Our customers run vacuum furnaces and coating chambers, and want the chamber pressure shown on their control panels.
They need a digital Penning vacuum gauge controller, supplied with its measuring head.

1. Volume: 500 sets a year. The maker is an instrument builder. It has no vacuum brazing, and its mould tools only open and shut, without slides.
2. Show pressures from 5 × 10⁻⁶ to 5 × 10⁻³ mbar as mantissa and exponent, legible from 2.5 m. Signal when the pressure is off either end of the scale.
3. Fit from the front into an IEC 61554 cutout, 92 × 92 mm +0.8, in panels 1 to 6 mm thick. The panel has no other holes. Behind it there is 20 mm free at each side of the cutout and 280 mm in depth, plugs excluded.
4. On the panel's face, cover at most 110 × 110 mm and stand at most 15 mm proud.
5. The head mounts on a KF25 port (ISO 2861), within 80 mm diameter and 125 mm height, its plug excluded.
6. Supply: 230 V ±10%, 50 Hz, through a detachable lead for an IEC 60320 C14 inlet. Plugging it in takes up to 50 N.
7. Ambient 0 to 45 °C. The head must stand 70 °C when a chamber is warmed.
8. Customers stock coaxial leads with UHF plugs (5/8-24 thread, 4 mm pin), and these must fit. Anyone who touches a live end may draw 2 mA at most.
9. Give a 0 to 2 V signal to a chart recorder of 1 MΩ input, through 4 mm plugs 19 mm apart.
10. One button on the front switches the set on and off.
11. Users clean the inside of the head themselves with common hand tools. The electronics must be open to calibration with all wiring connected.
12. Shelter the rear fittings from whatever falls from above.
13. Mass of the set: 3.5 kg at most.

**Design reasoning**

**What the brief fixes**

The cutout sets the case section, and the KF25 port sets the foot of the head. The loads are small: 50 N at the mains plug, 1 bar on the head, and whatever fixes the case in its panel. The hard parts are high voltage in a narrow earthed box, a vacuum seal without brazing, and a cell that users can strip.

**A cell that pulls apart along one axis**

A Penning cell needs a few kilovolts across a magnetic field. A ring anode between two cathode plates would work, but it needs a support from the side. I choose a 4 mm rod on the axis of an earthed cup, 22 mm inside and 18 mm high. One feedthrough carries the rod, and everything leaves along the axis. The gap from rod to cup is 9 mm, and the tip stops 3 mm short of the lower cathode plate. Gas enters through a 9 mm port: 0.64 cm² × 11.6 l/s per cm² is 7.4 l/s at most.

Three stock ferrite rings, 60 × 32 × 8 mm, slide over the body and stay in air. I estimate 890 gauss along the anode, still to be tested.

**Sealing without brazing**

A ceramic feedthrough would need brazing. A PTFE insulator clamped as its own gasket would creep and leak. So PTFE only insulates and holds the anode, and two FKM O-rings seal radially: 15 × 2 mm in an 18 mm bore over a 15 mm root, and 4 × 1.5 mm on the anode. Both are squeezed by 25%, however tight the nut is. The insulator's flange is 2.9 mm thick in a 3.0 mm recess, so the brass cap nut seats on steel and not on PTFE.

At 25 N m the M30 nut pulls 25 / (0.2 × 0.03) = 4.2 kN. The body's end face, 22 to 28 mm in diameter, carries that at 18 MPa. Nut and body collar both take a 36 mm spanner. The nut's nose is also the shell of the UHF socket, and the plastic can screws onto the same thread.

**Making 2.2 kV from the mains**

A switching converter would be lighter, but it puts noise beside a signal of microamps. A mains transformer on stock EI-66 laminations stacked to 30 mm is quiet and fits the section. Its core weighs 6 × (95 + 31) = 756 g, a quarter of the set. With 1,280 turns at 253 V the flux density is 253 / (4.44 × 50 × 1,280 × 6.6 cm² × 0.96) = 1.4 T, which this steel carries.

Winding for the full voltage would need about 1,560 V on the bobbin. A doubler halves that: 2 × 1.414 × 780 = 2,206 V. The 780 V is split over three bobbin chambers of 260 V each. Two 1 MΩ resistors in series limit the current. A shunt of 2.2 kΩ in the return gives the recorder signal.

**Everything in a row behind the panel**

Case depth is plentiful and width is not, so the units stand in line: display, main board, transformer, high voltage board, rear plate. The high voltage board then sits next to the head socket. Its edges are 8.5 mm from the side walls. Nylon pillars on short steel standoffs hold it 15 mm above the floor, with a polyester barrier between.

The circuit should draw about 6 W. Over 0.085 m² of case wall at 10 W/m²K that is a rise of 7 K, which needs no vents. But the set is rated at 22 W, which would give 26 K, so its real draw must be measured before vents are ruled out. A 130 °C thermal fuse lies on the primary.

**A case that opens without unplugging anything**

A one-piece sleeve would have to be drawn off over the wiring and the rear plugs. I split a 91 mm square tube at mid height. The chassis carries everything, and after two rear screws the cover slides back out of the bezel and lifts off. A rail inside each wall laps the seam, leads the cover on and holds the cable ties: mains on the left, signals on the right.

The shell is 1 mm steel. Its 0.69 kg would double in 2 mm sheet and take the set to 3.7 kg. The cover runs 19 mm past the rear plate, and the tallest fitting there stands out 14 mm.

**Holding on to a panel with no screw holes**

Two loose clamps hook into slots in the case walls and jack against the panel's back. At 0.2 N m each M4 screw pushes 0.2 / (0.2 × 0.004) = 250 N. If the plastic bezel took all 500 N, its four small screws would carry it. So a steel lip, 64 mm wide, is bent down from the chassis floor and lies level with the bezel's back. The clamps pull 14.7 mm above the lip, and the bezel's top edge bears 94.7 mm above it. The bezel therefore carries 500 × 14.7 / 94.7 = 78 N.

The front plate must hold that at its top. On its foot alone it would tip by more than 4 mm, so two wings brace it on the rails.

**Processes at 500 a year**

- Sheet pieces are laser cut and bent, with an inside radius of one thickness and reliefs at the bends. The case's studs are clinched in before its powder coat.
- Films and the acrylic filter are laser cut.
- Bezel, can and base cap are ABS mouldings with draft and no undercuts. The can's thread is tapped afterwards.
- Vacuum pieces are turned from 304 and PTFE and left unplated. The thin cathode plate is laser cut.
- Switch, digits, inlet, fuse holder, sockets, magnets, laminations, bobbin, clips and O-rings are bought.

**Order of assembly**

1. Clinch the studs, weld the rails into the chassis, and coat.
2. Build the front plate with filter, overlay, bezel, switch and display, and slide it in until the bezel's back is level with the lip.
3. Fit transformer, main board, barrier and high voltage board.
4. Fit the loaded rear plate, wire, calibrate, and close the cover.
5. In the head, fit the cathodes from below. From above fit base cap, magnets, foam cushion, spacer, feedthrough, nut and set screw. Leak test, then add the can.

**Check against the brief**

1. Volume and maker: met; no brazing and no slides.
2. Range: to be tested. The scale is laid out for 1 × 10⁻⁶ to 9.9 × 10⁻³ mbar, with a lamp for each end. Legibility: met; 14.2 mm digits at 1/200 of the distance read from 2.8 m.
3. Cutout: met, 91 mm body. The clamps stand 16 mm out from the case, their 60 mm screws reach panels of 1 to 6 mm, and the cover ends 247 mm behind the panel's face.
4. Front: met, 98 × 98 mm, and 13 mm proud over the released button.
5. Head: met, 71 mm diameter and 112 mm high, on a KF25 flange.
6. Supply: met for flux at 253 V; working at 207 V is to be tested. Plug force: the rear plate sees a nominal 33 MPa with the cover off; the 1 mm chassis tabs that hold it are to be tested.
7. Temperature: to be tested. The PTFE has room to grow at 70 °C: its 17.8 mm spigot gains about 0.12 mm and has 0.2 mm of play.
8. Leads: met; both sockets have the 5/8-24 thread and take a 4 mm pin. Touch current: met at the head lead by calculation, 2,427 V / 2 MΩ = 1.2 mA at high mains. Not met during calibration: with the cover off, the doubler and its 780 V feed lie bare ahead of these resistors. An insulating guard must be added over the high voltage board before any set is released; the model still lacks this guard. Three things have to be worked out: its height over the board's parts, within the 16 mm below the head socket's insert; ways out for the leads of the board's six connectors; and a front wall, since a 12 mm finger enters the 21 mm gap between board and transformer.
9. Recorder: plugs met, with two 4 mm sockets 19 mm apart; signal to be tested. At 230 V a dead short gives 2,206 V / 2 MΩ × 2.2 kΩ = 2.4 V, and a discharge gives less.
10. Button: met, 3 mm stroke.
11. Cleaning and calibration: met, with two 36 mm spanners, a hexagon key, a screwdriver and circlip pliers; the cover lifts off with the wiring in place and stands close beside the case on its 112 mm earth wire. The set must first be drawn forward out of the panel, since the cover needs about 44 mm of lift and has 20 mm there; the leads behind need some 250 mm of slack.
12. Shelter: met, by the 19 mm hood.
13. Mass: met, about 3.0 kg.

Weak spots:

- The recorder output has its positive side earthed and wants a floating input. Earthing or shorting it shifts the reading by an estimated 4%. The buyer has yet to be asked whether the recorders float; if not, the output needs an isolating amplifier.
- The UHF socket also accepts an ordinary 4 mm plug, so the set must be switched off before the head lead is removed. This hazard stays open: an interlock that cuts the high voltage when the lead is off must be added, and the model has none.
- Sputtered film fouls the cell, and cleaning is regular work that needs new O-rings.

design.py (build123d, millimetres) builds the pieces and their assembly, and ends with product, the parts list, where each made piece names the folder of its shop programs. Its other words: bodies: what moves as one, the first standing still; joins: how the copies of a body hold; joints: a tree, each at 0 in the pose drawn; after: joints that move first; holds_by: the pair that keeps a setting, or hand, or load; flexible: thin and springy; stops: copies that meet at the end of a range; cables: drawn only; order: each copy with the way it comes from, and how far; show: about six seconds of the product at work; stands: false if it is held, hung or bolted down; mounted: what a wall, door or bench holds; beside: lies by the product; in_place: wound, tied or threaded where it sits; yearly: how many are made in a year; spec: the ratings, loads, sizes and flows of such a product; unit: two parts of one bought reducer or screw; harnesses: wires and cables with their ends, holds and runs, cut to length. Part 1 of 2:

FILE: design.py
"""Digital Penning gauge controller for a 92 mm panel cutout, with its KF25 cold cathode head."""
from math import cos, radians, sin, tan

from build123d import *


# Case. Places on the front and the rear are (x, height over the case's axis); places on the floor are (x, y).
CASE, DEPTH, HOOD = 91, 236, 19  # the body passes the 92 x 92 cutout of IEC 61554; the cover's hood shelters the sockets
SHEET, BEND_R, SEAM, SHELL_Y, HOOD_R = 1, 1, 0.6, 3.5, 2
SLOT, SLOT_YS, SLOT_Z = (13, 4), (33, 55), -32.5  # for the panel clamps
STOP_W, STOP_H, STOP_PLAY = 64, 4.4, 0.3  # a lip of the floor bears on the panel, so the clamps' pull stays out of the bezel
TAB, TAB_Z, RELIEF, LIP, LIP_W = 14, -42, 2, 13, 84  # rear tabs of the chassis, rear lip of the cover
M3_CLEAR, M3_WIDE, M4_CLEAR, CLINCH_HOLE, STUD_HOLE, EARTH_HOLE = 3.4, 4, 4.5, 4.2, 3, 4
STUD_L, WASHER_T, TOOTHED_T, RING_T, NUT4_H = 10, 0.5, 1.2, 0.8, 3.2
RAIL_Y, RAIL_L, RAIL_SPAN = 126, 188, (-14, 2)  # a rail in each wall of the chassis laps the seam
LEAN, LEAN_L, LEAN_H = 30, 148, 11  # its upper edge leans in, leads the cover on and carries the cable ties
TIE_SLOT, TIE_SLOTS, TIE_PITCH, TIE_BAR = (2, 4), 5, 29, 3
BOND_PITCH, BOND_Z, COVER_BOND = 172, -7, (10, 130)  # earth studs at the rails' ends and in the roof

# Panel clamps, packed loose: they go on once the case is through the panel
CLAMP_L, CLAMP_W, CLAMP_H, CLAMP_T, CLAMP_NECK, CLAMP_AXIS = 32.5, 18, 16, 2, 15, 10
TONGUE_W, HOOK, HOOK_GAP, JACK_SCREW = 3.4, 10, 1.4, 60
CLAMPS_AT = [(105, 150), (105, 175)]

# Front
BEZEL, BEZEL_T, BEZEL_R, BEZEL_EDGE, DRAFT = 98, 8, 3, 1.2, 2
STEP, STEP_T, SLOPE, OPENING, RECESS = 88, 1, 85, 76, 6
BEZEL_WALL, SKIRT, SEAT = 2.5, 2.2, 81
RIB, RIB_PITCH, SHELL_PLAY = 1.2, 25, 0.35  # ribs in the skirt locate chassis and cover
BOSS_PITCH, BOSS_D, PILOT, PILOT_DEPTH, BEZEL_SCREW_CLEAR = 83, 4.8, 1.75, 5.5, 2.6
FACE, FACE_CORNER, FILM, FILTER_T, FACE_PLAY = 80, 3, 0.25, 3, 0.4  # overlay and filter, under the bezel
WINDOW, WINDOW_R, WINDOW_Z = (64, 20), 1, 12
LAMP_HOLE, LAMPS = 3.6, {"UR": (-34, 24), "OR": (34, 24), "Power": (19, -25)}
SPACER_HOLE = 4.5  # the front plate passes each lamp's flange and spacer
SWITCH_HOLE, SWITCH_AT, STROKE = 12.2, (-21, -25), 3
PLATE, PLATE_R, FRONT_T, REAR_T = 88.4, 1, 2, 2  # front and rear plate
FOOT, FOOT_W, FOOT_STUDS = 26, 73, [(-4, 30), (18, 30)]
WING, WING_SPAN, WING_PLAY, FORK_MOUTH = 38, (-27, 35), 0.2, 7  # wings brace the front plate on the rails
DIGIT, DIGIT_PITCH = (12.6, 19, 8), 12.7
DIGITS = [(k * DIGIT_PITCH, WINDOW_Z) for k in range(-2, 3)]

# Boards
PCB, PCB_HOLE = 1.6, 3.2
DISPLAY, DISPLAY_NOTCH, DISPLAY_STANDOFF = (80, 76), (-5, -9), 12
DISPLAY_HOLES = [(-32, 33), (32, 33), (-32, -4), (32, -33)]
MAIN, MAIN_Y, MAIN_PITCH, FLOOR_STANDOFF = (68, 48), 66, (58, 38), 6
HV, HV_Y, HV_PITCH, PILLAR, BARRIER = (72, 64), 195, (64, 54), 10, (74, 68)

# Transformer on EI-66 laminations
LIMB, STACK, CORE_Y, CORE_LIFT = 22, 30, 126, 4
PACKETS = 6
LEG = LIMB / 2
CORE_W, CORE_H, COIL_H = 6 * LEG, 5 * LEG, 3 * LEG
CORE_BOLTS = (CORE_W - LEG, CORE_H - LEG)
FRAME_WINDOW, FRAME_FOOT, FRAME_STUD = (45, 34), 19, 14
CHEEK, TUBE, CROSSOVER = 1, (LIMB + 2.6, STACK + 2.6), 2
COILS = {"Primary": (-15.3, 12, 6.4), "LV": (-2.3, 3.4, 5), "HV": (2.1, 3.4, 4)}  # foot, height of a chamber, and build with its tape
HV_CHAMBERS = 3  # of 260 V each; the wire crosses over in a slot of the cheek, and the end at the lower voltage lies next to the yoke
LINER = (COIL_H - 0.4, STACK + 20)  # film between the coils and each outer leg
CUTOUT, CUTOUT_X = (6.2, 6.3, 2.5), -4  # the thermal fuse lies on the primary

# Rear
INLET_AT, INLET_CUT, INLET_PITCH = (-14, 17), (27.5, 20), 40  # IEC 60320 C14
FUSE_AT, FUSE_HOLE = (-9, -4), 12.2  # holder for IEC 60127 5 x 20
SOCKET_AT, SOCKET_HOLE, SOCKET_H, PLUG_H = (18, -5), 16.1, 14, 26
FLAT = 0.6  # keeps switch, fuse holder and socket from turning in their holes
TERMINALS, TERMINAL_HOLE, EARTH_AT = [(18, 17), (37, 17)], 8.2, (10, 35)
REAR_SCREWS = [(x, z) for x in (-37, 37) for z in (-33, -7)]
COVER_SCREWS = [(-30, 38), (30, 38)]
INLET_SCREWS = [(INLET_AT[0] + side * INLET_PITCH / 2, INLET_AT[1]) for side in (-1, 1)]

# Head. Heights count from the flange's face.
HEAD_AT = (99, 55)
KF_D, KF_RIM, KF_RECESS, KF_RECESS_T, KF_TAPER, NECK = 40, 3, 26.2, 2.5, 15, 28  # KF25 of ISO 2861
BASE_D, BASE_Z, BASE_H, BASE_WALL = 71, 24, 16, 1.2
CAN_D, CAN_TOP, CAN_R, CAN_DRAFT = 67, 102, 3, 1
UHF_D, UHF_PITCH, NOSE_TOP, CROWN_D, CROWN_H, NOSE_BORE = 15.88, 1.058, 112, 14.4, 2, 12  # UHF socket, 5/8-24 UNEF
TEETH, TOOTH = 16, 0.9
CAN_WALL, HUB_D, HUB_CORE, RIM_PLAY = 1.5, 20, 14.8, 1  # the hub seats on the cap nut before the rim meets the base cap
COLLAR_T, BARREL, BODY_TOP = 5, 31.3, 84  # the barrel clears a sintered bore of 32 +-0.6
THREAD, PITCH, THREAD_L, WAIST_D, WAIST_L = 30, 1.5, 10, 27.7, 8
BORE, CELL_D, CELL_Z, CELL_H, STEM_BORE = 24, 22, 29, 18, 10
CLIP_D, CLIP_T, CLIP_GROOVE = 25.2, 1.2, 1.3  # DIN 472 for a bore of 24
CATHODE_D, CATHODE_T, PORT_D = 23.8, 1, 9  # the port passes about 6 l/s of air to the cell
WELL_D, WELL_Z, LEAD_IN, PLAY, END_PLAY = 18, 66, (1.4, 2), 0.2, 0.1
SEAL, PIN_SEAL, SQUEEZE = (15, 2), (4, 1.5), 0.25  # bore and cord; both O-rings seal radially
SEAL_GROOVE, PIN_GROOVE, SEAL_LAND = 2.7, 2, 3
SPIGOT_H, DISC_D, DISC_T, PIN_FLOOR = 10, 22, 3, 5  # the insulator
SPANNER, NUT_Z, NUT_TOP, NUT_RELIEF, RUNOUT, NOSE_RUNOUT = 36, 67, 89, 30.5, 3, 2  # nut and collar take the same spanner
LOCK_D, LOCK_L, LOCK_Z = 3, 4, 70.5
PIN_D, PIN_BORE, PIN_RECESS, ROD_D, ROD_BORE, TIP_GAP = 6.35, 6.4, 2, 4, 4.1, 3
E_CLIP, E_GROOVE = (7, 3.2, 0.6), 0.7
JACK_D, JACK_DEPTH = 4, 12
JACK_BORE, BAND_D, BAND_H, BAND_GROOVE, BAND_DROP = 4.2, 4.8, 6, 6.2, 7  # the contact band grips the plug's pin
MAGNET, MAGNETS = (60, 32, 8), 3  # about 890 gauss along the anode
SPACER, CUSHION_D, CUSHION_T, CUSHION_SET = (40, 32), 54, 5, 3.5  # the cap nut holds magnets and base cap down through a tube and a foam ring

# What follows from these
MID, HALF = BEZEL / 2, CASE / 2
UNDER = MID - HALF
FLOOR = UNDER + SHEET
STOP_NOTCH = (STOP_W + 2 * RELIEF, 2 * STOP_H, SHEET + STOP_PLAY)
PLATE_Y = RECESS + FILM + FILTER_T
DISPLAY_Y = PLATE_Y + DISPLAY_STANDOFF
REAR_Y = DEPTH - REAR_T
EARTH_RINGS = (REAR_Y, REAR_Y - RING_T - TOOTHED_T - NUT4_H)  # the supply's earth lies under a nut of its own
COVER_STANDOFF = REAR_T + HOOD - SHEET
WING_X = HALF - 2 * SHEET - WING_PLAY
WING_STUD, CHASSIS_BOND = RAIL_Y - BOND_PITCH / 2, RAIL_Y + BOND_PITCH / 2
LEANING = Location((RAIL_SPAN[1], 0, SHEET / 2), (0, -LEAN, 0))  # the middle plane of a rail's upper edge
MAIN_Z = UNDER + FLOOR_STANDOFF
HV_Z = MAIN_Z + FILM + PILLAR
FRAME_DROP = CORE_LIFT + CORE_H / 2
CORE_Z = FLOOR + FRAME_DROP
CUTOUT_AT, CUTOUT_Y = (CUTOUT_X, CORE_Z - MID + COILS["Primary"][0] + COILS["Primary"][1] / 2), CORE_Y - TUBE[1] / 2 - COILS["Primary"][2]
KF_BACK = KF_RIM + (KF_D - NECK) / 2 * tan(radians(KF_TAPER))
MAGNET_Z = BASE_Z + BASE_WALL
CAN_Z, HUB_H = MAGNET_Z + RIM_PLAY, CAN_TOP - NUT_TOP
CLIP_Z = CELL_Z - CATHODE_T - CLIP_GROOVE
BORE_TOP = CELL_Z + CELL_H + CATHODE_T + END_PLAY
SPACER_Z = MAGNET_Z + MAGNETS * MAGNET[2] + CUSHION_SET
INSULATOR_Z = BODY_TOP - DISC_T - SPIGOT_H
INSULATOR_L = NOSE_TOP - CROWN_H - INSULATOR_Z
SEAL_ROOT, PIN_ROOT = WELL_D - 2 * SEAL[1] * (1 - SQUEEZE), PIN_BORE - 2 * PIN_SEAL[1] * (1 - SQUEEZE)
PIN_Z = CELL_Z + TIP_GAP
PIN_L, ROD_L = NOSE_TOP - CROWN_H - PIN_RECESS - PIN_Z, INSULATOR_Z + PIN_FLOOR - PIN_Z
UP = (Align.CENTER, Align.CENTER, Align.MIN)


def corners(pitch, y=0):
    return [(i * pitch[0] / 2, y + j * pitch[1] / 2) for j in (-1, 1) for i in (-1, 1)]


BOSSES = corners((BOSS_PITCH, BOSS_PITCH))
MAIN_POSTS, HV_POSTS = corners(MAIN_PITCH, MAIN_Y), corners(HV_PITCH, HV_Y)
STUDS = FOOT_STUDS + corners((CORE_BOLTS[0], STACK + 2 * FRAME_STUD), CORE_Y)


def holes(places, d):
    """Round holes in the sketch that is open."""
    add([Pos(*at) * Face(Wire.make_circle(d / 2)) for at in places], mode=Mode.SUBTRACT)


def flatted_hole(at, d):
    holes([at], d)
    with Locations((at[0], at[1] + d / 2)):
        Rectangle(d / 2, 2 * FLAT)


def turned(*outline):
    """A round body from the corners (diameter, z) of its section."""
    with BuildPart(mode=Mode.PRIVATE) as p:
        with BuildSketch(Plane.XZ):
            Polygon(*[(d / 2, z) for d, z in outline], align=None)
        revolve(axis=Axis.Z)
    return p.part


def ring(outside, bore, height, z=0):
    return turned((bore, z), (outside, z), (outside, z + height), (bore, z + height))


def lead_in(bore, z):
    """The cone that takes an O-ring into a bore whose mouth is at z."""
    return turned((0, z - LEAD_IN[1]), (bore, z - LEAD_IN[1]), (bore + LEAD_IN[0], z), (0, z))


def angle(u, v, t):
    """The section of a right-angled bend of inside radius t: its heel at the origin, its legs to u and v."""
    with BuildSketch(mode=Mode.PRIVATE) as s:
        with Locations((2 * u, 2 * v)):
            RectangleRounded(4 * abs(u), 4 * abs(v), 2 * t)
            RectangleRounded(4 * abs(u) - 2 * t, 4 * abs(v) - 2 * t, t, mode=Mode.SUBTRACT)
        Rectangle(2 * abs(u), 2 * abs(v), mode=Mode.INTERSECT)
    return s.sketch


def channel(side, end):
    """The upper (1) or lower (-1) half of the case's square tube."""
    with BuildPart(mode=Mode.PRIVATE) as p:
        with BuildSketch(Plane.XZ.offset(-end)):
            RectangleRounded(CASE, CASE, BEND_R + SHEET)
            RectangleRounded(CASE - 2 * SHEET, CASE - 2 * SHEET, BEND_R, mode=Mode.SUBTRACT)
            with Locations((0, side * (HALF + SEAM / 2))):
                Rectangle(CASE, CASE, mode=Mode.INTERSECT)
        extrude(amount=end - SHELL_Y)
    return p.part


def make_chassis():
    root = REAR_Y - BEND_R - SHEET
    with BuildPart() as p:
        add(channel(-1, DEPTH))
        with BuildSketch(Plane.YZ):
            with Locations(*[(y, SLOT_Z) for y in SLOT_YS]):
                Rectangle(*SLOT)
            with Locations((root, TAB_Z)):
                Rectangle(TAB, HALF, align=Align.MIN)
        extrude(amount=HALF, both=True, mode=Mode.SUBTRACT)
        with Locations((0, root - SHEET, TAB_Z)), GridLocations(CASE, 0, 2, 1):
            Box(CASE - LIP_W, TAB, TAB, align=(Align.CENTER, Align.MIN, Align.MAX), mode=Mode.SUBTRACT)
        with BuildSketch(Plane.XY.offset(TAB_Z)):
            add([Pos(side * HALF, REAR_Y) * angle(-side * TAB, root - REAR_Y, SHEET) for side in (-1, 1)])
        extrude(amount=-TAB_Z - SEAM / 2)
        with Locations(Plane.XZ.offset(-root)), Locations(*REAR_SCREWS):
            Hole(CLINCH_HOLE / 2)
        with Locations(*MAIN_POSTS, *HV_POSTS):
            Hole(CLINCH_HOLE / 2)
        with Locations(*STUDS):
            Hole(STUD_HOLE / 2)
        with Locations((0, 0, -HALF)):
            Box(STOP_W + 2 * SHEET, 2 * (BEZEL_T + RELIEF), SHEET, align=UP, mode=Mode.SUBTRACT)
        with BuildSketch(Plane.YZ):
            add(Pos(BEZEL_T - SHEET, SHEET - HALF) * angle(SHEET + RELIEF, -STOP_H, SHEET))
        extrude(amount=STOP_W / 2, both=True)
    return p.part


def make_seam_rail():
    """It lies on the wall at z = 0, with the seam along y."""
    (low, high), lean = RAIL_SPAN, Plane(LEANING)
    with BuildPart() as p:
        with BuildSketch(Plane.XZ):
            with BuildLine():
                FilletPolyline((low, SHEET / 2), (high, SHEET / 2),
                               (high + LEAN_H * cos(radians(LEAN)), SHEET / 2 + LEAN_H * sin(radians(LEAN))), radius=BEND_R + SHEET / 2)
            trace(line_width=SHEET)
        extrude(amount=LEAN_L / 2, both=True)
        Box(-low, RAIL_L, SHEET, align=(Align.MAX, Align.CENTER, Align.MIN))
        with BuildSketch(lean):
            with Locations((LEAN_H - TIE_BAR - TIE_SLOT[0] / 2, 0)), GridLocations(0, TIE_PITCH, 1, TIE_SLOTS):
                Rectangle(*TIE_SLOT)
        extrude(amount=SHEET, both=True, mode=Mode.SUBTRACT)
        with Locations((BOND_Z, 0)), GridLocations(0, BOND_PITCH, 1, 2):
            Hole(EARTH_HOLE / 2)
    return p.part


def make_panel_clamp():
    """Its hook goes under the front end of the front slot, then its tongue swings into the rear slot, on whose rear end it bears.
    The jack screw, threaded in the rear leg and tightened with 0.2 N m, pushes on the panel's back and so presses that leg to the wall."""
    top = CLAMP_H + HOOK_GAP + CLAMP_T
    with BuildPart() as p:
        with BuildSketch(Plane.XZ):
            add([angle(CLAMP_L / 2, CLAMP_NECK, CLAMP_T), Pos(CLAMP_L, 0) * angle(-CLAMP_L / 2, CLAMP_H, CLAMP_T)])
        extrude(amount=CLAMP_W / 2, both=True)
        with BuildSketch(Plane.XZ):
            add(Pos(CLAMP_T, top) * angle(-HOOK, CLAMP_NECK - top, CLAMP_T))
            with Locations((CLAMP_L, top)):
                Rectangle(CLAMP_T, top - CLAMP_H, align=Align.MAX)
        extrude(amount=TONGUE_W / 2, both=True)
        with Locations(-Plane.YZ.shift_origin((0, 0, CLAMP_AXIS))):
            CounterBoreHole(2, M4_CLEAR / 2, CLAMP_T)
    return p.part


def make_cover():
    end, heel = DEPTH + HOOD, BEND_R + SHEET
    with BuildPart() as p:
        add(channel(1, end - heel))
        with BuildSketch(Plane.YZ):
            add(Pos(end, HALF) * angle(-heel, -LIP, SHEET))
        extrude(amount=LIP_W / 2, both=True)
        fillet(p.edges().filter_by(Axis.Y).group_by(Axis.Y)[-1], HOOD_R)
        fillet(p.edges().filter_by(Axis.X).group_by(Axis.Z)[0].group_by(Axis.Y)[-1], HOOD_R)
        with Locations(Plane.XZ.offset(-end)), Locations(*COVER_SCREWS):
            Hole(M3_WIDE / 2)
        with Locations(COVER_BOND):
            Hole(EARTH_HOLE / 2)
    return p.part


def make_bezel():
    """Its back, which stops on the panel, is z = 0."""
    seat, roof, boss = BEZEL_T - RECESS + FACE_PLAY, BEZEL_T - BEZEL_WALL, BEZEL_T - PLATE_Y
    with BuildPart() as hollow:
        with BuildSketch():
            RectangleRounded(BEZEL - 2 * SKIRT, BEZEL - 2 * SKIRT, 1)
        extrude(amount=roof, taper=1)
        with BuildSketch(Plane.XY.offset(seat)):
            Rectangle(SEAT, SEAT)
        with BuildSketch(Plane.XY.offset(roof)):
            Rectangle(STEP, STEP)
        loft(mode=Mode.SUBTRACT)
        fillet(hollow.edges().group_by(Axis.Z)[-1], 0.6)
        with BuildSketch(Plane.XY.offset(roof)):
            with PolarLocations(HALF + SHELL_PLAY, 4), GridLocations(0, RIB_PITCH, 1, 4):
                Rectangle(SKIRT, RIB, align=(Align.MIN, Align.CENTER))
        extrude(amount=-roof, taper=1, mode=Mode.SUBTRACT)
        with Locations(*BOSSES):
            Cone(BOSS_D / 2, BOSS_D / 2 + 0.1, roof, align=UP, mode=Mode.SUBTRACT)
    with BuildPart() as p:
        with BuildSketch():
            RectangleRounded(BEZEL, BEZEL, BEZEL_R)
        extrude(amount=BEZEL_T, taper=DRAFT)
        fillet(p.edges().group_by(Axis.Z)[-1], BEZEL_EDGE)
        with BuildSketch(Plane.XY.offset(BEZEL_T)):
            RectangleRounded(STEP, STEP, 1)
        extrude(amount=-STEP_T, taper=10, mode=Mode.SUBTRACT)
        for size, z in ((SLOPE, BEZEL_T - STEP_T), (OPENING + 0.2, seat + 0.6), (OPENING, seat)):
            with BuildSketch(Plane.XY.offset(z)):
                Rectangle(size, size)
        loft(ruled=True, mode=Mode.SUBTRACT)
        fillet(p.edges(Select.LAST).group_by(Axis.Z)[-1].filter_by(lambda e: abs(e.length - SLOPE) < 0.01), 2.5)
        add(hollow.part, mode=Mode.SUBTRACT)
        with Locations((0, -MID)):
            Box(*STOP_NOTCH, align=UP, mode=Mode.SUBTRACT)
        with Locations(Plane.XY.offset(boss)), Locations(*BOSSES):
            Cone(BOSS_D / 2 - 0.03, BOSS_D / 2, -boss, align=UP)
            Cone(PILOT / 2 + 0.05, PILOT / 2, PILOT_DEPTH, align=UP, mode=Mode.SUBTRACT)
    return p.part


def front_holes(lamp_hole, window):
    holes(LAMPS.values(), lamp_hole)
    if window:
        with Locations((0, WINDOW_Z)):
            RectangleRounded(*WINDOW, WINDOW_R, mode=Mode.SUBTRACT)


def face_sheet(thickness, window):
    with BuildPart() as p:
        with BuildSketch() as s:
            Rectangle(FACE, FACE)
            chamfer(s.vertices(), FACE_CORNER)
            front_holes(LAMP_HOLE, window)
            holes([SWITCH_AT], SWITCH_HOLE + 2 * FACE_PLAY)
        extrude(amount=thickness)
    return p.part


def make_overlay():
    return face_sheet(FILM, window=True)


def make_filter():
    return face_sheet(FILTER_T, window=False)


def make_front_plate():
    """Its face is z = 0; its forked foot and wings slide under four nuts, until the bezel's back is level with the chassis's lip."""
    sole, heel, (low, high) = SHEET - HALF, 2 * FRONT_T, WING_SPAN
    with BuildPart() as p:
        with BuildSketch():
            RectangleRounded(PLATE, PLATE, PLATE_R)
            with Locations((0, sole)):
                Rectangle(FOOT_W + 2 * RELIEF, 2 * (heel + 1), mode=Mode.SUBTRACT)
            with Locations((0, (low + high) / 2)), GridLocations(2 * WING_X, 0, 2, 1):
                Rectangle(2 * (heel + 1), high - low + 2 * RELIEF, mode=Mode.SUBTRACT)
            front_holes(SPACER_HOLE, window=True)
            flatted_hole(SWITCH_AT, SWITCH_HOLE)
            holes(DISPLAY_HOLES, CLINCH_HOLE)
            holes(BOSSES, BEZEL_SCREW_CLEAR)
        extrude(amount=-FRONT_T)
        with BuildSketch(Plane.YZ):
            add(Pos(sole, 0) * angle(heel + 1, -FOOT, FRONT_T))
        extrude(amount=FOOT_W / 2, both=True)
        with BuildSketch(Plane.XZ.offset(-sole)):
            for x, y in FOOT_STUDS:
                SlotCenterPoint((x, -FOOT), (x, PLATE_Y - y), M3_CLEAR)
        extrude(amount=-FRONT_T, mode=Mode.SUBTRACT)
        with BuildSketch(Plane.XZ.offset(-high)):
            add([Pos(side * WING_X, 0) * angle(-side * (heel + 1), -WING, FRONT_T) for side in (-1, 1)])
        extrude(amount=high - low)
        with BuildSketch(Plane.YZ):
            SlotCenterPoint((BOND_Z, -WING), (BOND_Z, PLATE_Y - WING_STUD), M4_CLEAR + 2 * WING_PLAY)
            with Locations((BOND_Z, -WING)):
                Rectangle(FORK_MOUTH, FORK_MOUTH, rotation=45)
        extrude(amount=HALF, both=True, mode=Mode.SUBTRACT)
    return p.part


def make_rear_plate():
    with BuildPart() as p:
        with BuildSketch():
            RectangleRounded(PLATE, PLATE, PLATE_R)
            with Locations(INLET_AT):
                RectangleRounded(*INLET_CUT, 2, mode=Mode.SUBTRACT)
            holes(REAR_SCREWS + INLET_SCREWS, M3_CLEAR)
            holes(COVER_SCREWS, CLINCH_HOLE)
            holes(TERMINALS, TERMINAL_HOLE)
            holes([EARTH_AT], EARTH_HOLE)
            flatted_hole(FUSE_AT, FUSE_HOLE)
            flatted_hole(SOCKET_AT, SOCKET_HOLE)
        extrude(amount=REAR_T)
    return p.part


def card(size, pitch, thickness):
    with BuildPart() as p:
        with BuildSketch():
            RectangleRounded(*size, 2)
            holes(corners(pitch), PCB_HOLE)
        extrude(amount=thickness)
    return p.part


def make_main_board():
    return card(MAIN, MAIN_PITCH, PCB)


def make_hv_board():
    return card(HV, HV_PITCH, PCB)


def make_barrier():
    return card(BARRIER, HV_PITCH, FILM)


def make_display_board():
    with BuildPart() as p:
        with BuildSketch() as s:
            Rectangle(*DISPLAY)
            with Locations(DISPLAY_NOTCH):  # keeps away from the mains switch
                Rectangle(*DISPLAY, align=Align.MAX, mode=Mode.SUBTRACT)
            fillet(s.vertices(), 2)
            holes(DISPLAY_HOLES, PCB_HOLE)
        extrude(amount=PCB)
    return p.part


def core(keep):
    with BuildPart() as p:
        with BuildSketch():
            Rectangle(CORE_W, CORE_H)
            with GridLocations(LIMB + LEG, 0, 2, 1):
                Rectangle(LEG, COIL_H, mode=Mode.SUBTRACT)
            holes(corners(CORE_BOLTS), M4_CLEAR)
            split(bisect_by=Plane.XZ.offset(-COIL_H / 2), keep=keep)
        extrude(amount=STACK / PACKETS / 2, both=True)
    return p.part


def make_core_e():
    return core(Keep.TOP)


def make_core_i():
    return core(Keep.BOTTOM)


def make_core_frame():
    with BuildPart() as p:
        with BuildSketch(Plane.YZ):
            add(Pos(-FRAME_DROP, 0) * angle(CORE_LIFT + CORE_H, FRAME_FOOT, SHEET))
        extrude(amount=CORE_W / 2, both=True)
        with BuildSketch():
            RectangleRounded(*FRAME_WINDOW, 1)
        extrude(amount=SHEET, mode=Mode.SUBTRACT)
        with Locations(*corners(CORE_BOLTS)):
            Hole(M4_CLEAR / 2)
        with Locations(Plane.XZ), Locations((0, FRAME_STUD)), GridLocations(CORE_BOLTS[0], 0, 2, 1):
            Hole(M3_CLEAR / 2)
    return p.part


def make_winding(name, chambers=1):
    _, height, build = COILS[name]
    with BuildPart() as p:
        with BuildSketch(*[Plane.XY.offset(k * (height + CHEEK)) for k in range(chambers)]):
            RectangleRounded(TUBE[0] + 2 * build, TUBE[1] + 2 * build, 1 + build)
            RectangleRounded(*TUBE, 1, mode=Mode.SUBTRACT)
        extrude(amount=height)
        for k in range(1, chambers):
            with Locations((0, (TUBE[1] + build) / 2, k * (height + CHEEK) - CHEEK)):
                Box(CROSSOVER / 2, build, CHEEK, align=UP)
    return p.part


def make_leg_liner():
    with BuildPart() as p:
        with BuildSketch():
            RectangleRounded(*LINER, 1)
        extrude(amount=FILM)
    return p.part


def make_head_body():
    collar, waist, seat = BASE_Z - COLLAR_T, BODY_TOP - THREAD_L - WAIST_L, BODY_TOP - DISC_T
    with BuildPart() as p:
        add(turned((STEM_BORE, 0), (KF_D, 0), (KF_D, KF_RIM), (NECK, KF_BACK), (NECK, collar), (KF_D, collar),
                   (KF_D, BASE_Z), (BARREL, BASE_Z), (BARREL, waist), (THREAD, waist), (THREAD, BODY_TOP), (STEM_BORE, BODY_TOP)))
        chamfer(p.edges().group_by(Axis.Z)[-1].sort_by(SortBy.LENGTH)[-1], 1)
        add(ring(THREAD, WAIST_D, WAIST_L, waist), mode=Mode.SUBTRACT)
        for d, z, height in ((KF_RECESS, 0, KF_RECESS_T), (BORE, 0, BORE_TOP), (CLIP_D, CLIP_Z, CLIP_GROOVE),
                             (WELL_D, WELL_Z, seat - WELL_Z), (DISC_D, seat, DISC_T)):
            add(ring(d, 0, height, z), mode=Mode.SUBTRACT)
        add(lead_in(WELL_D, seat), mode=Mode.SUBTRACT)
        with Locations((0, 0, collar)), GridLocations(0, SPANNER + COLLAR_T, 1, 2):
            Box(KF_D, COLLAR_T, COLLAR_T, align=UP, mode=Mode.SUBTRACT)
    return p.part


def make_cathode_cup():
    """A liner that drops out for cleaning. With the cathode plate it shuts the Penning cell, of the rod-anode (inverted magnetron) form:
    electrons swing along the magnets' field between roof and plate, and drift round the anode with nothing in their way."""
    with BuildPart() as p:
        Cylinder(CATHODE_D / 2, CELL_H + CATHODE_T, align=UP)
        chamfer(p.edges().sort_by(Axis.Z)[-1], 0.4)
        Cylinder(CELL_D / 2, CELL_H, align=UP, mode=Mode.SUBTRACT)
        Hole(PORT_D / 2)
    return p.part


def make_cathode_plate():
    with BuildPart() as p:
        Cylinder(CATHODE_D / 2, CATHODE_T, align=UP)
        Hole(PORT_D / 2)
    return p.part


def make_insulator():
    """Its flange lies unclamped between body and cap nut; with the anode in it, it pulls straight out."""
    with BuildPart() as p:
        add(ring(WELL_D - PLAY, 0, SPIGOT_H))
        add(ring(DISC_D - 2 * PLAY, 0, DISC_T - END_PLAY, SPIGOT_H))
        add(ring(NOSE_BORE - 2 * PLAY, 0, INSULATOR_L))
        chamfer(p.edges().sort_by(Axis.Z)[0], 0.5)
        add(ring(WELL_D, SEAL_ROOT, SEAL_GROOVE, SEAL_LAND), mode=Mode.SUBTRACT)
        with Locations((0, 0, INSULATOR_L)):
            CounterBoreHole(ROD_BORE / 2, PIN_BORE / 2, INSULATOR_L - PIN_FLOOR)
        add(lead_in(PIN_BORE, INSULATOR_L), mode=Mode.SUBTRACT)
    return p.part


def make_anode_pin():
    """One piece from the socket's contact to the rod in the cell."""
    with BuildPart() as p:
        add(turned((0, 0), (ROD_D, 0), (ROD_D, ROD_L), (PIN_D, ROD_L), (PIN_D, PIN_L), (0, PIN_L)))
        chamfer(p.edges().sort_by(Axis.Z)[0], 0.5)
        add(ring(ROD_D, E_CLIP[1], E_GROOVE, ROD_L - PIN_FLOOR - E_GROOVE), mode=Mode.SUBTRACT)
        add(ring(PIN_D, PIN_ROOT, PIN_GROOVE, ROD_L + SEAL_LAND), mode=Mode.SUBTRACT)
        with Locations((0, 0, PIN_L)):
            Hole(JACK_BORE / 2, JACK_DEPTH)
        add(ring(BAND_D, 0, BAND_GROOVE, PIN_L - BAND_DROP), mode=Mode.SUBTRACT)
    return p.part


def make_magnet_spacer():
    return ring(*SPACER, NUT_Z - SPACER_Z)


def make_cushion():
    return ring(CUSHION_D, MAGNET[1], CUSHION_T)


def make_cap_nut():
    """It is tightened on the body's end with 25 N m and locked by a set screw behind the thread; its toothed nose is the shell of the UHF socket."""
    shoulder, top, tip = BODY_TOP - NUT_Z, NUT_TOP - NUT_Z, NOSE_TOP - NUT_Z
    with BuildPart() as p:
        with BuildSketch():
            RegularPolygon(SPANNER / 2, 6, major_radius=False)
        extrude(amount=top)
        Cylinder(CROWN_D / 2, tip, align=UP)
        add(ring(UHF_D, 0, tip - CROWN_H - top - NOSE_RUNOUT, top + NOSE_RUNOUT))
        Hole(NOSE_BORE / 2)
        Hole(THREAD / 2, shoulder)
        Hole(NUT_RELIEF / 2, shoulder - THREAD_L)
        add(ring(NUT_RELIEF, 0, RUNOUT, shoulder - RUNOUT), mode=Mode.SUBTRACT)
        with Locations(Plane.XZ.offset(SPANNER / 2)), Locations((0, LOCK_Z - NUT_Z)):
            Hole(LOCK_D / 2, LOCK_L)
        with BuildSketch(*[Plane.XZ.rotated((0, 0, k * 360 / TEETH)) for k in range(TEETH // 2)]):
            Polygon((0, tip - TOOTH), (TOOTH, tip), (-TOOTH, tip), align=None)
        extrude(amount=CROWN_D, both=True, mode=Mode.SUBTRACT)
    return p.part


def cup(d, height, wall, radius):
    """A drafted cup that stands on its rim."""
    with BuildPart(mode=Mode.PRIVATE) as p:
        Cone(d / 2, d / 2 - height * tan(radians(CAN_DRAFT)), height, align=UP)
        fillet(p.edges().sort_by(Axis.Z)[-1], radius)
        offset(amount=-wall, openings=p.faces().sort_by(Axis.Z)[0])
    return p.part


def make_can():
    height = CAN_TOP - CAN_Z
    with BuildPart() as p:
        add(cup(CAN_D, height, CAN_WALL, CAN_R))
        with Locations((0, 0, height - HUB_H)):
            Cone(HUB_D / 2, HUB_D / 2 + HUB_H * tan(radians(CAN_DRAFT)), HUB_H - 1, align=UP)
        fillet(p.edges(Select.NEW), 0.8)
        Hole(UHF_D / 2)
    return p.part


def make_base_cap():
    with BuildPart() as p:
        add(cup(BASE_D, BASE_H, BASE_WALL, BASE_WALL + 0.1))
        Hole(BARREL / 2 + 0.15)
    return p.part


# Bought parts
def make_screw(d, length):
    across, high = {2.2: (4.2, 1.8), 3: (5.6, 2.4), 4: (8, 3.1)}[d]
    with BuildPart() as p:
        Cylinder(across / 2, high, align=UP)
        fillet(p.edges().sort_by(Axis.Z)[-1], high / 2)
        add(ring(d, 0, length, -length))
        with Locations((0, 0, high)), PolarLocations(0, 2, angular_range=180):
            Box(d, d / 4, high, mode=Mode.SUBTRACT)
    return p.part


def make_nut(d, flats, height):
    with BuildPart() as p:
        with BuildSketch():
            RegularPolygon(flats / 2, 6, major_radius=False)
            Circle(d / 2, mode=Mode.SUBTRACT)
        extrude(amount=height)
    return p.part


def make_jack_screw():
    return make_nut(4, 7, 2.8) + ring(4, 0, JACK_SCREW + 2.8, -JACK_SCREW)


def make_lock_nut():
    return make_nut(3, 5.5, 2.4) + ring(5.2, 3, 4)


def make_clinch_nut():
    return turned((3, -0.9), (CLINCH_HOLE, -0.9), (CLINCH_HOLE, 0), (6.3, 0), (6.3, 1.5), (3, 1.5))


def make_pillar():
    return make_nut(3, 5.5, PILLAR) + ring(3, 0, 8, -6)


def make_switch():
    with BuildPart() as p:
        add(turned((0, -20), (10.8, -20), (10.8, -10), (12, -10), (12, 0), (15.5, 0), (14.5, 4.5), (12, 4.5), (12, 6.5), (9.7, 6.5), (9.7, 0), (0, 0)))
        with Locations((0, 6, -10)):
            Box(12, 2 * FLAT, 10, align=UP, mode=Mode.SUBTRACT)
        with Locations((0, 0, -25)), GridLocations(6, 0, 2, 1):
            Box(0.5, 2.8, 5, align=UP)
    return p.part


def make_button():
    with BuildPart() as p:
        add(ring(9.5, 0, 8, STROKE))
        fillet(p.edges().sort_by(Axis.Z)[-1], 0.4)
        with Locations((0, 0, STROKE + 7.3)):  # dished for the finger
            Sphere(12, align=UP, mode=Mode.SUBTRACT)
    return p.part


def make_digit():
    """A 14.2 mm numeral that leans 8 degrees."""
    lean = tan(radians(8))
    with BuildPart() as p:
        Box(*DIGIT, align=UP)
        with BuildSketch(Plane.XY.offset(DIGIT[2])):
            with Locations(*[(y * lean, y) for y in (-6.5, 0, 6.5)]):
                SlotOverall(5.6, 1.2)
            with Locations(*[(x + y * lean, y) for x, y in corners((6.8, 6.5))]):
                SlotOverall(5.6, 1.2, rotation=82)
            with Locations((4.8, -6.5)):
                Circle(0.7)
        extrude(amount=-0.3, mode=Mode.SUBTRACT)
    return p.part


def make_lamp():
    tip = DISPLAY_Y - RECESS + 0.75
    with BuildPart() as p:
        Cylinder(1.5, tip, align=UP)
        fillet(p.edges().sort_by(Axis.Z)[-1], 1.4)
        Cylinder(2, tip - 4.3, align=UP)
    return p.part


def make_bobbin():
    top, (foot, height, _) = COIL_H / 2 - 0.2, COILS["HV"]
    cheeks = [z - CHEEK for z, _, _ in COILS.values()] + [foot + height + k * (height + CHEEK) for k in range(HV_CHAMBERS)]
    with BuildPart() as p:
        with BuildSketch():
            RectangleRounded(*TUBE, 1)
        extrude(amount=top, both=True)
        with BuildSketch(*[Plane.XY.offset(z) for z in cheeks]):
            RectangleRounded(2 * LIMB - 0.8, STACK + LIMB - 0.8, 3)
        extrude(amount=CHEEK)
        with Locations((0, TUBE[1] / 2, foot)):
            Box(CROSSOVER, LEG, top - CHEEK - foot, align=(Align.CENTER, Align.MIN, Align.MIN), mode=Mode.SUBTRACT)
        Box(LIMB + 0.2, STACK + 0.2, COIL_H, mode=Mode.SUBTRACT)
    return p.part


def make_inlet():
    with BuildPart() as p:
        with BuildSketch():
            SlotOverall(50, 22)
            holes([(-INLET_PITCH / 2, 0), (INLET_PITCH / 2, 0)], M3_CLEAR)
        extrude(amount=3)
        with BuildSketch():
            RectangleRounded(INLET_CUT[0] - 0.5, INLET_CUT[1] - 0.5, 2)
        extrude(amount=-16)
        with BuildSketch(Plane.XY.offset(3)) as mouth:
            Rectangle(25, 17)
            chamfer(mouth.vertices().group_by(Axis.Y)[-1], 4)
        extrude(amount=-17, mode=Mode.SUBTRACT)
        with Locations((-7, -2, -23), (7, -2, -23), (0, 2, -23)):
            Box(2, 4, 23, align=UP)
    return p.part


def make_fuse_holder():
    with BuildPart() as p:
        add(turned((0, -23), (10.8, -23), (10.8, -8), (12, -8), (12, 0), (15, 0), (15, 3), (9, 3), (9, -4), (5.4, -4), (5.4, -20), (0, -20)))
        with Locations((0, 6, -8)):
            Box(12, 2 * FLAT, 8, align=UP, mode=Mode.SUBTRACT)
        with Locations((0, 0, -28), (4.5, 0, -28)):
            Box(0.5, 2.8, 5, align=UP)
    return p.part


def make_fuse_cap():
    return turned((0, 0), (5.4, 0), (5.4, -3), (9, -3), (9, 3), (13, 3), (12, 10), (0, 10))


def make_socket():
    with BuildPart() as p:
        add(turned((NOSE_BORE, -8), (UHF_D, -8), (UHF_D, 0), (20, 0), (20, 2), (UHF_D, 2), (UHF_D, SOCKET_H - CROWN_H),
                   (CROWN_D, SOCKET_H - CROWN_H), (CROWN_D, SOCKET_H), (NOSE_BORE, SOCKET_H)))
        with Locations((0, UHF_D / 2, -8)):
            Box(UHF_D, 2 * FLAT, 8, align=UP, mode=Mode.SUBTRACT)
        with Locations((-7.5, 0, -11)):
            Box(0.5, 2.8, 3, align=UP)
    return p.part


def make_socket_contact():
    return turned((0, -14), (3, -14), (3, -10), (5, -10), (5, 11), (JACK_D, 11), (JACK_D, 0), (0, 0))


def make_plug():
    """It seats on the socket's crown at z = 0."""
    with BuildPart() as p:
        add(turned((0, 10), (NOSE_BORE, 10), (NOSE_BORE, 0), (UHF_D, 0), (UHF_D, -8), (18.5, -8), (18.5, 11), (16, 12),
                   (13, 12), (13, 20), (9, 21), (9, PLUG_H), (0, PLUG_H)))
        with Locations((0, 0, -5)), PolarLocations(9.25, 24):
            Box(0.6, 0.8, 12, align=UP, mode=Mode.SUBTRACT)
    return p.part


def make_plug_insert():
    return turned((0, 5), (JACK_D, 5), (JACK_D, 0), (NOSE_BORE, 0), (NOSE_BORE, 10), (0, 10))


def make_terminal():
    return turned((0, -16), (2, -16), (2, -11), (8, -11), (8, 0), (11, 0), (10, 7), (4, 7), (4, -9), (0, -9))


def make_contact_band():
    with BuildPart() as p:
        add(ring(BAND_D, JACK_D, BAND_H))
        with Locations((BAND_D / 2, 0)):
            Box(BAND_D, 2, BAND_H, align=UP, mode=Mode.SUBTRACT)
    return p.part


def make_circlip():
    with BuildPart() as p:
        add(ring(CLIP_D, 20.5, CLIP_T))
        with Locations((CLIP_D / 2, 0)):
            Box(8, 5, CLIP_T, align=UP, mode=Mode.SUBTRACT)
    return p.part


def point(at, y, dx=0, dz=0):
    """A place on the front or the rear, at depth y."""
    return [at[0] + dx, y, MID + at[1] + dz]


def forward(y, at=(0, 0)):
    return Location(point(at, y), (90, 0, 0))


def backward(y, at=(0, 0)):
    return Location(point(at, y), (90, 180, 0))


def wall(side, y, z=0):
    """On the inside of the left (-1) or right (1) wall, facing in, with x upward."""
    return Location(Plane((side * (HALF - SHEET), y, MID + z), (0, 0, 1), (-side, 0, 0)))


def head(z):
    return Location((*HEAD_AT, z))

if __name__ == "__main__":
    screw, nut3, nut4, thin_nut = make_screw(3, 6), make_lock_nut(), make_nut(4, 7, NUT4_H), make_nut(12, 15, 3)
    lamp, digit, frame = make_lamp(), make_digit(), make_core_frame()
    plugs = backward(DEPTH + SOCKET_H, SOCKET_AT), head(NOSE_TOP)
    bolts = corners(CORE_BOLTS, CORE_Z - MID)
    packets = [forward(CORE_Y + STACK * ((k + 0.5) / PACKETS - 0.5), (0, CORE_Z - MID)) * Rot(Z=180 * k) for k in range(PACKETS)]
    wings = [wall(side, WING_STUD, BOND_Z) for side in (-1, 1)]
    bonds = [wall(1, CHASSIS_BOND, BOND_Z), Location((*COVER_BOND, MID + HALF), (180, 0, 0))]
    seats3 = [Location((x, y, FLOOR + (FRONT_T if (x, y) in FOOT_STUDS else SHEET))) for x, y in STUDS]
    seats4 = [*[backward(CORE_Y + STACK / 2 + SHEET, at) for at in bolts], *[forward(y - RING_T, EARTH_AT) for y in EARTH_RINGS],
              *[at * Pos(Z=SHEET + rings * RING_T) for at, rings in zip(bonds, (2, 1))], *[at * Pos(Z=SHEET + WING_PLAY + FRONT_T) for at in wings]]
    assembly = Compound(children=[
        Location((0, 0, MID)) * make_chassis(),  # Chassis-1
        Location((0, 0, MID)) * make_cover(),  # Cover-1
        *[wall(side, RAIL_Y) * make_seam_rail() for side in (-1, 1)],  # Seam rail
        *[Location(at) * make_panel_clamp() for at in CLAMPS_AT],  # Panel clamp
        *[Location((x + CLAMP_L + HOOK, y, CLAMP_AXIS), (0, 90, 0)) * make_jack_screw() for x, y in CLAMPS_AT],  # Jack screw
        *[Location((*at, UNDER)) * ring(3, 0, STUD_L) for at in STUDS],  # Stud
        *[at * ring(7, 3.2, WASHER_T) for at in seats3],  # Washer
        *[at * Pos(Z=WASHER_T) * nut3 for at in seats3],  # Nut M3
        *[at * ring(4, 0, STUD_L) for at in bonds + wings],  # Bonding stud
        *[at * ring(8, 4.3, TOOTHED_T) for at in seats4],  # Toothed washer
        *[at * Pos(Z=TOOTHED_T) * nut4 for at in seats4],  # Nut M4
        *[Location((*at, UNDER)) * ring(CLINCH_HOLE, 3, FLOOR_STANDOFF) for at in MAIN_POSTS + HV_POSTS],  # Floor standoff
        *[forward(REAR_Y - SHEET, at) * make_clinch_nut() for at in REAR_SCREWS],  # Clinch nut
        forward(BEZEL_T) * make_bezel(),  # Bezel-1
        forward(RECESS + FILM) * make_overlay(),  # Overlay-1
        forward(PLATE_Y) * make_filter(),  # Red window-1
        forward(PLATE_Y) * make_front_plate(),  # Front plate-1
        *[backward(PLATE_Y + FRONT_T, at) * make_screw(2.2, 6.5) for at in BOSSES],  # Bezel screw
        forward(RECESS, SWITCH_AT) * make_switch(),  # Switch-1
        forward(RECESS, SWITCH_AT) * make_button(),  # Button-1
        backward(PLATE_Y + FRONT_T, SWITCH_AT) * thin_nut,  # Panel nut-1
        *[backward(PLATE_Y, at) * ring(CLINCH_HOLE, 3, DISPLAY_STANDOFF) for at in DISPLAY_HOLES],  # Display standoff
        forward(DISPLAY_Y + PCB) * make_display_board(),  # Display board-1
        *[forward(DISPLAY_Y, at) * digit for at in DIGITS],  # LED digit
        forward(DISPLAY_Y, LAMPS["UR"]) * lamp,  # UR LED-1
        forward(DISPLAY_Y, LAMPS["OR"]) * lamp,  # OR LED-1
        forward(DISPLAY_Y, LAMPS["Power"]) * lamp,  # Power LED-1
        *[backward(DISPLAY_Y + PCB, at) * screw for at in DISPLAY_HOLES],  # Board screw
        Location((0, MAIN_Y, MAIN_Z)) * make_main_board(),  # Main board-1
        *[Location((*at, MAIN_Z + PCB)) * screw for at in MAIN_POSTS],  # Board screw
        Location((0, HV_Y, MAIN_Z)) * make_barrier(),  # Barrier-1
        *[Location((*at, MAIN_Z + FILM)) * make_pillar() for at in HV_POSTS],  # Nylon pillar
        Location((0, HV_Y, HV_Z)) * make_hv_board(),  # HV board-1
        *[Location((*at, HV_Z + PCB)) * make_screw(3, 8) for at in HV_POSTS],  # Nylon screw
        *[at * make_core_e() for at in packets],  # Core E
        *[at * make_core_i() for at in packets],  # Core I
        *[Location((side * LIMB, CORE_Y, CORE_Z), (0, -90 * side, 0)) * make_leg_liner() for side in (-1, 1)],  # Leg liner
        Location((0, CORE_Y, CORE_Z)) * make_bobbin(),  # Bobbin-1
        Location((0, CORE_Y, CORE_Z + COILS["Primary"][0])) * make_winding("Primary"),  # Primary winding-1
        Location((0, CORE_Y, CORE_Z + COILS["LV"][0])) * make_winding("LV"),  # LV winding-1
        Location((0, CORE_Y, CORE_Z + COILS["HV"][0])) * make_winding("HV", HV_CHAMBERS),  # HV winding-1
        forward(CUTOUT_Y, CUTOUT_AT) * Box(*CUTOUT, align=UP),  # Thermal fuse-1
        forward(CORE_Y - STACK / 2, (0, CORE_Z - MID)) * frame,  # Core frame-1
        backward(CORE_Y + STACK / 2, (0, CORE_Z - MID)) * frame,  # Core frame-2
        *[forward(CORE_Y - STACK / 2 - SHEET, at) * make_screw(4, 40) for at in bolts],  # Core bolt
        forward(DEPTH) * make_rear_plate(),  # Rear plate-1
        *[backward(DEPTH, at) * screw for at in REAR_SCREWS],  # Case screw
        *[backward(REAR_Y, at) * ring(CLINCH_HOLE, 3, COVER_STANDOFF) for at in COVER_SCREWS],  # Cover standoff
        *[backward(DEPTH + HOOD, at) * screw for at in COVER_SCREWS],  # Case screw
        backward(DEPTH, INLET_AT) * make_inlet(),  # Mains inlet-1
        *[backward(DEPTH + 3, at) * make_screw(3, 10) for at in INLET_SCREWS],  # Inlet screw
        *[forward(REAR_Y, at) * nut3 for at in INLET_SCREWS],  # Nut M3
        backward(DEPTH, FUSE_AT) * make_fuse_holder(),  # Fuse holder-1
        backward(DEPTH, FUSE_AT) * ring(5.2, 0, 20, -20),  # Fuse-1
        backward(DEPTH, FUSE_AT) * make_fuse_cap(),  # Fuse cap-1
        forward(REAR_Y, FUSE_AT) * thin_nut,  # Panel nut-2
        backward(DEPTH, SOCKET_AT) * make_socket(),  # Head socket-1
        backward(DEPTH, SOCKET_AT) * ring(NOSE_BORE, 5, 22, -10),  # Socket insert-1
        backward(DEPTH, SOCKET_AT) * make_socket_contact(),  # Socket contact-1
        forward(REAR_Y, SOCKET_AT) * make_nut(UHF_D, 19, 3),  # Socket nut-1
        *[backward(DEPTH, at) * make_terminal() for at in TERMINALS],  # Recorder terminal
        *[forward(REAR_Y, at) * make_nut(8, 11, 2.5) for at in TERMINALS],  # Terminal nut
        forward(DEPTH, EARTH_AT) * ring(4, 0, 15),  # Earth stud-1
        head(0) * make_head_body(),  # Head body-1
        head(CELL_Z) * make_cathode_cup(),  # Cathode cup-1
        head(CELL_Z - CATHODE_T) * make_cathode_plate(),  # Cathode plate-1
        head(CELL_Z - CATHODE_T - CLIP_T) * make_circlip(),  # Circlip-1
        head(BASE_Z + BASE_H) * Rot(180, 0, 0) * make_base_cap(),  # Base cap-1
        *[head(MAGNET_Z + k * MAGNET[2]) * ring(*MAGNET) for k in range(MAGNETS)],  # Magnet
        head(SPACER_Z - CUSHION_SET) * make_cushion(),  # Cushion-1
        head(SPACER_Z) * make_magnet_spacer(),  # Magnet spacer-1
        head(INSULATOR_Z + SEAL_LAND + SEAL_GROOVE / 2) * Torus(sum(SEAL) / 2, SEAL[1] / 2),  # O-ring-1
        head(PIN_Z + ROD_L + SEAL_LAND + PIN_GROOVE / 2) * Torus(sum(PIN_SEAL) / 2, PIN_SEAL[1] / 2),  # Pin O-ring-1
        head(INSULATOR_Z) * make_insulator(),  # Insulator-1
        head(PIN_Z) * make_anode_pin(),  # Anode pin-1
        head(PIN_Z + PIN_L - BAND_DROP) * make_contact_band(),  # Contact band-1
        head(INSULATOR_Z - E_CLIP[2]) * ring(*E_CLIP),  # E-clip-1
        head(NUT_Z) * make_cap_nut(),  # Cap nut-1
        head(LOCK_Z) * Location((0, -WAIST_D / 2 - LOCK_L), (90, 0, 0)) * ring(LOCK_D, 0, LOCK_L, -LOCK_L),  # Set screw-1
        head(CAN_Z) * make_can(),  # Can-1
        *[at * make_plug() for at in plugs],  # Coax plug
        *[at * make_plug_insert() for at in plugs],  # Plug insert
        *[at * ring(JACK_D, 0, JACK_DEPTH + 5, -JACK_DEPTH) for at in plugs],  # Plug pin
    ])


def copies(name, last, first=1):
    return [f"{name}-{k}" for k in range(first, last + 1)]


def made(folder, material, finish, *threads):
    return {"folder": folder, "material": material, "finish": finish, "threads": threads}


def bought(name, material, finish, grams, *threads):
    return {"bought": name, "material": material, "finish": finish, "grams": grams, "threads": threads}


def thread(male, d, pitch, start, end):
    return {"male": male, "d": d, "pitch": pitch, "from": [0, 0, start], "to": [0, 0, end]}


def put(names, way, travel=40):
    return {"put": [names] if isinstance(names, str) else names, "from": way, "travel": travel}


def past_stud(name, z):
    """Lowered to the height z, a little to the left while it passes the chassis's earth stud."""
    return {"put": [name], "path": [[-4, 0, 0], [0, 0, MID - z], [4, 0, 0], [0, 0, 60]]}


def locked(way, *numbers):
    return [put([f"{name}-{k}" for k in numbers], way, 15) for name in ("Toothed washer", "Nut M4")]


def end(on, by, at, out, **more):
    return {"on": on, "by": by, "at": at, "out": out, **more}


def header(board, ref):
    return {"board": f"{board} board-1", "ref": ref}


def tab(ref):
    return {**header("HV", ref), "by": "spade 2.8", "after": WIRED}


def lead(name, x, way, chamber=0, **more):
    """Where a winding's wire leaves its front (-1) or back (1)."""
    z, height, build = COILS[name]
    at = [x, CORE_Y + way * (TUBE[1] / 2 + build), CORE_Z + z + height / 2 + chamber * (height + CHEEK)]
    return end(f"{name} winding-1", "lead", at, [0, way, 0], **more)


def cutout(side):
    return end("Thermal fuse-1", "lead", point(CUTOUT_AT, CUTOUT_Y - CUTOUT[2], 2 * side), FRONT)


def tie(side, slot):
    """Mains is tied to the left rail and the signal to the right one; slots count from the middle."""
    at = wall(side, RAIL_Y + slot * TIE_PITCH) * LEANING * Pos(LEAN_H - TIE_BAR / 2, 0, 3.2)
    return {"tie": f"Seam rail-{1 if side < 0 else 2}", "at": list(at.position), "along": BACK}


def link(name, a, length, b, *wires, after=None, **cover):
    """A harness of one run, fitted before the cover."""
    return {"name": name, "after": after or WIRED, "ends": {"a": a, "b": b}, "runs": [{"via": ["a", length, "b"], **cover}], "wires": wires}


ABOVE, BELOW, FRONT, BACK, LEFT, RIGHT = [0, 0, 1], [0, 0, -1], [0, -1, 0], [0, 1, 0], [-1, 0, 0], [1, 0, 0]
PUSH_SWITCH, UHF_SOCKET, UHF_PLUG = "latching push switch 12 mm, 250 V 3 A", "UHF bulkhead socket SO-239", "UHF plug PL-259"
CASE_BLACK = "#1c1c1e paint"
LEDS = [f"{name} LED-1" for name in LAMPS]
WINDINGS = [f"{name} winding-1" for name in COILS]
ON_BENCH, WIRED = "Socket nut-1", "Case screw-4"  # wires go on the loose rear plate, or in once it is screwed on
LIVE, EARTH, HV_WIRE = "0.5 mm2 brown", "0.75 mm2 green-yellow", "AWG22 red silicone 5000 V"
HANK_AT, HANK_R, HANK_TURNS, COAX_D = (185, 75), 38, 5.5, 5
HANK = [(HANK_AT[0] + HANK_R * cos(radians(a)), HANK_AT[1] - HANK_R * sin(radians(a)), 3 + (COAX_D + 0.5) * a / 360)
        for a in range(0, int(360 * HANK_TURNS) + 1, 30)]
HEAD_CABLE = Spline((25, 315, 38), (100, 335, 10), (195, 245, 3), *HANK, (140, 125, 65), (120, 140, 140), (104, 110, 188), (100, 72, 186))
INLET_TAGS, FUSE_TAGS = DEPTH - 23, DEPTH - 27

product = {
    "name": "Digital Penning gauge controller with head",
    "yearly": 500,
    "pieces": {
        "Chassis": made("chassis", "steel DC01", CASE_BLACK),
        "Cover": made("cover", "steel DC01", CASE_BLACK),
        "Seam rail": made("seam_rail", "steel DC01", CASE_BLACK),
        "Panel clamp": made("panel_clamp", "mild steel S235", "zinc steel"),
        "Rear plate": made("rear_plate", "steel DC01", "zinc steel"),
        "Bezel": made("bezel", "ABS V0", "black plastic"),
        "Overlay": made("overlay", "polyester film", "#565c6a plastic"),
        "Red window": made("red_window", "acrylic", "#90101e clear"),
        "Front plate": made("front_plate", "aluminium 5052-H32", "aluminium"),
        "Display board": made("display_board", "FR4", "black plastic"),
        "Main board": made("main_board", "FR4", "green plastic"),
        "HV board": made("hv_board", "FR4", "green plastic"),
        "Barrier": made("barrier", "polyester film", "white plastic"),
        "Leg liner": made("leg_liner", "polyester film", "white plastic"),
        "Core frame": made("core_frame", "steel DC01", "zinc steel"),
        **{f"{name} winding": made(f"{name.lower()}_winding", "copper winding", "copper") for name in COILS},
        "Head body": made("head_body", "stainless steel 304", "stainless steel", thread(True, THREAD, PITCH, BODY_TOP, BODY_TOP - THREAD_L)),
        "Cathode plate": made("cathode_plate", "stainless steel 304", "stainless steel"),
        "Cathode cup": made("cathode_cup", "stainless steel 304", "stainless steel"),
        "Insulator": made("insulator", "PTFE", "white plastic"),
        "Anode pin": made("anode_pin", "stainless steel 304", "stainless steel"),
        "Magnet spacer": made("magnet_spacer", "aluminium 6063-T6", "aluminium"),
        "Cushion": made("cushion", "foam", "black rubber"),
        "Cap nut": made("cap_nut", "brass C360", "nickel", thread(False, THREAD, PITCH, BODY_TOP - THREAD_L - NUT_Z, BODY_TOP - RUNOUT - NUT_Z),
                        thread(True, UHF_D, UHF_PITCH, NOSE_TOP - CROWN_H - NUT_Z, NUT_TOP + NOSE_RUNOUT - NUT_Z)),
        "Can": made("can", "ABS", "black plastic", thread(False, UHF_D, UHF_PITCH, NUT_TOP - CAN_Z, CAN_TOP - CAN_Z)),
        "Base cap": made("base_cap", "ABS", "#d23c28 plastic"),
        "Switch": bought(PUSH_SWITCH, "PA6", "black plastic", 6, thread(True, 12, 1, 0, -10)),
        "Button": bought(PUSH_SWITCH, "PA6", "black plastic", 1),
        "LED digit": bought("seven-segment LED display 14.2 mm, red, common cathode, 2 V 0.05 W", "PC", "#a01828 plastic", 2),
        "UR LED": bought("green LED lamp 3 mm, 2 V 0.02 W, on its spacer", "PC", "#2f5a40 plastic", 0.3),
        "OR LED": bought("yellow LED lamp 3 mm, 2 V 0.02 W, on its spacer", "PC", "#d0a040 plastic", 0.3),
        "Power LED": bought("red LED lamp 3 mm, 2 V 0.02 W, on its spacer", "PC", "#901820 plastic", 0.3),
        "Core E": bought("stock E laminations EI-66 x 0.5, packet of ten", "electrical steel M400-50A", "steel", 95),
        "Core I": bought("stock I laminations EI-66 x 0.5, packet of ten", "electrical steel M400-50A", "steel", 31),
        "Bobbin": bought("bobbin EI-66 x 30, five chambers", "PA6-GF30 V0", "white plastic", 16),
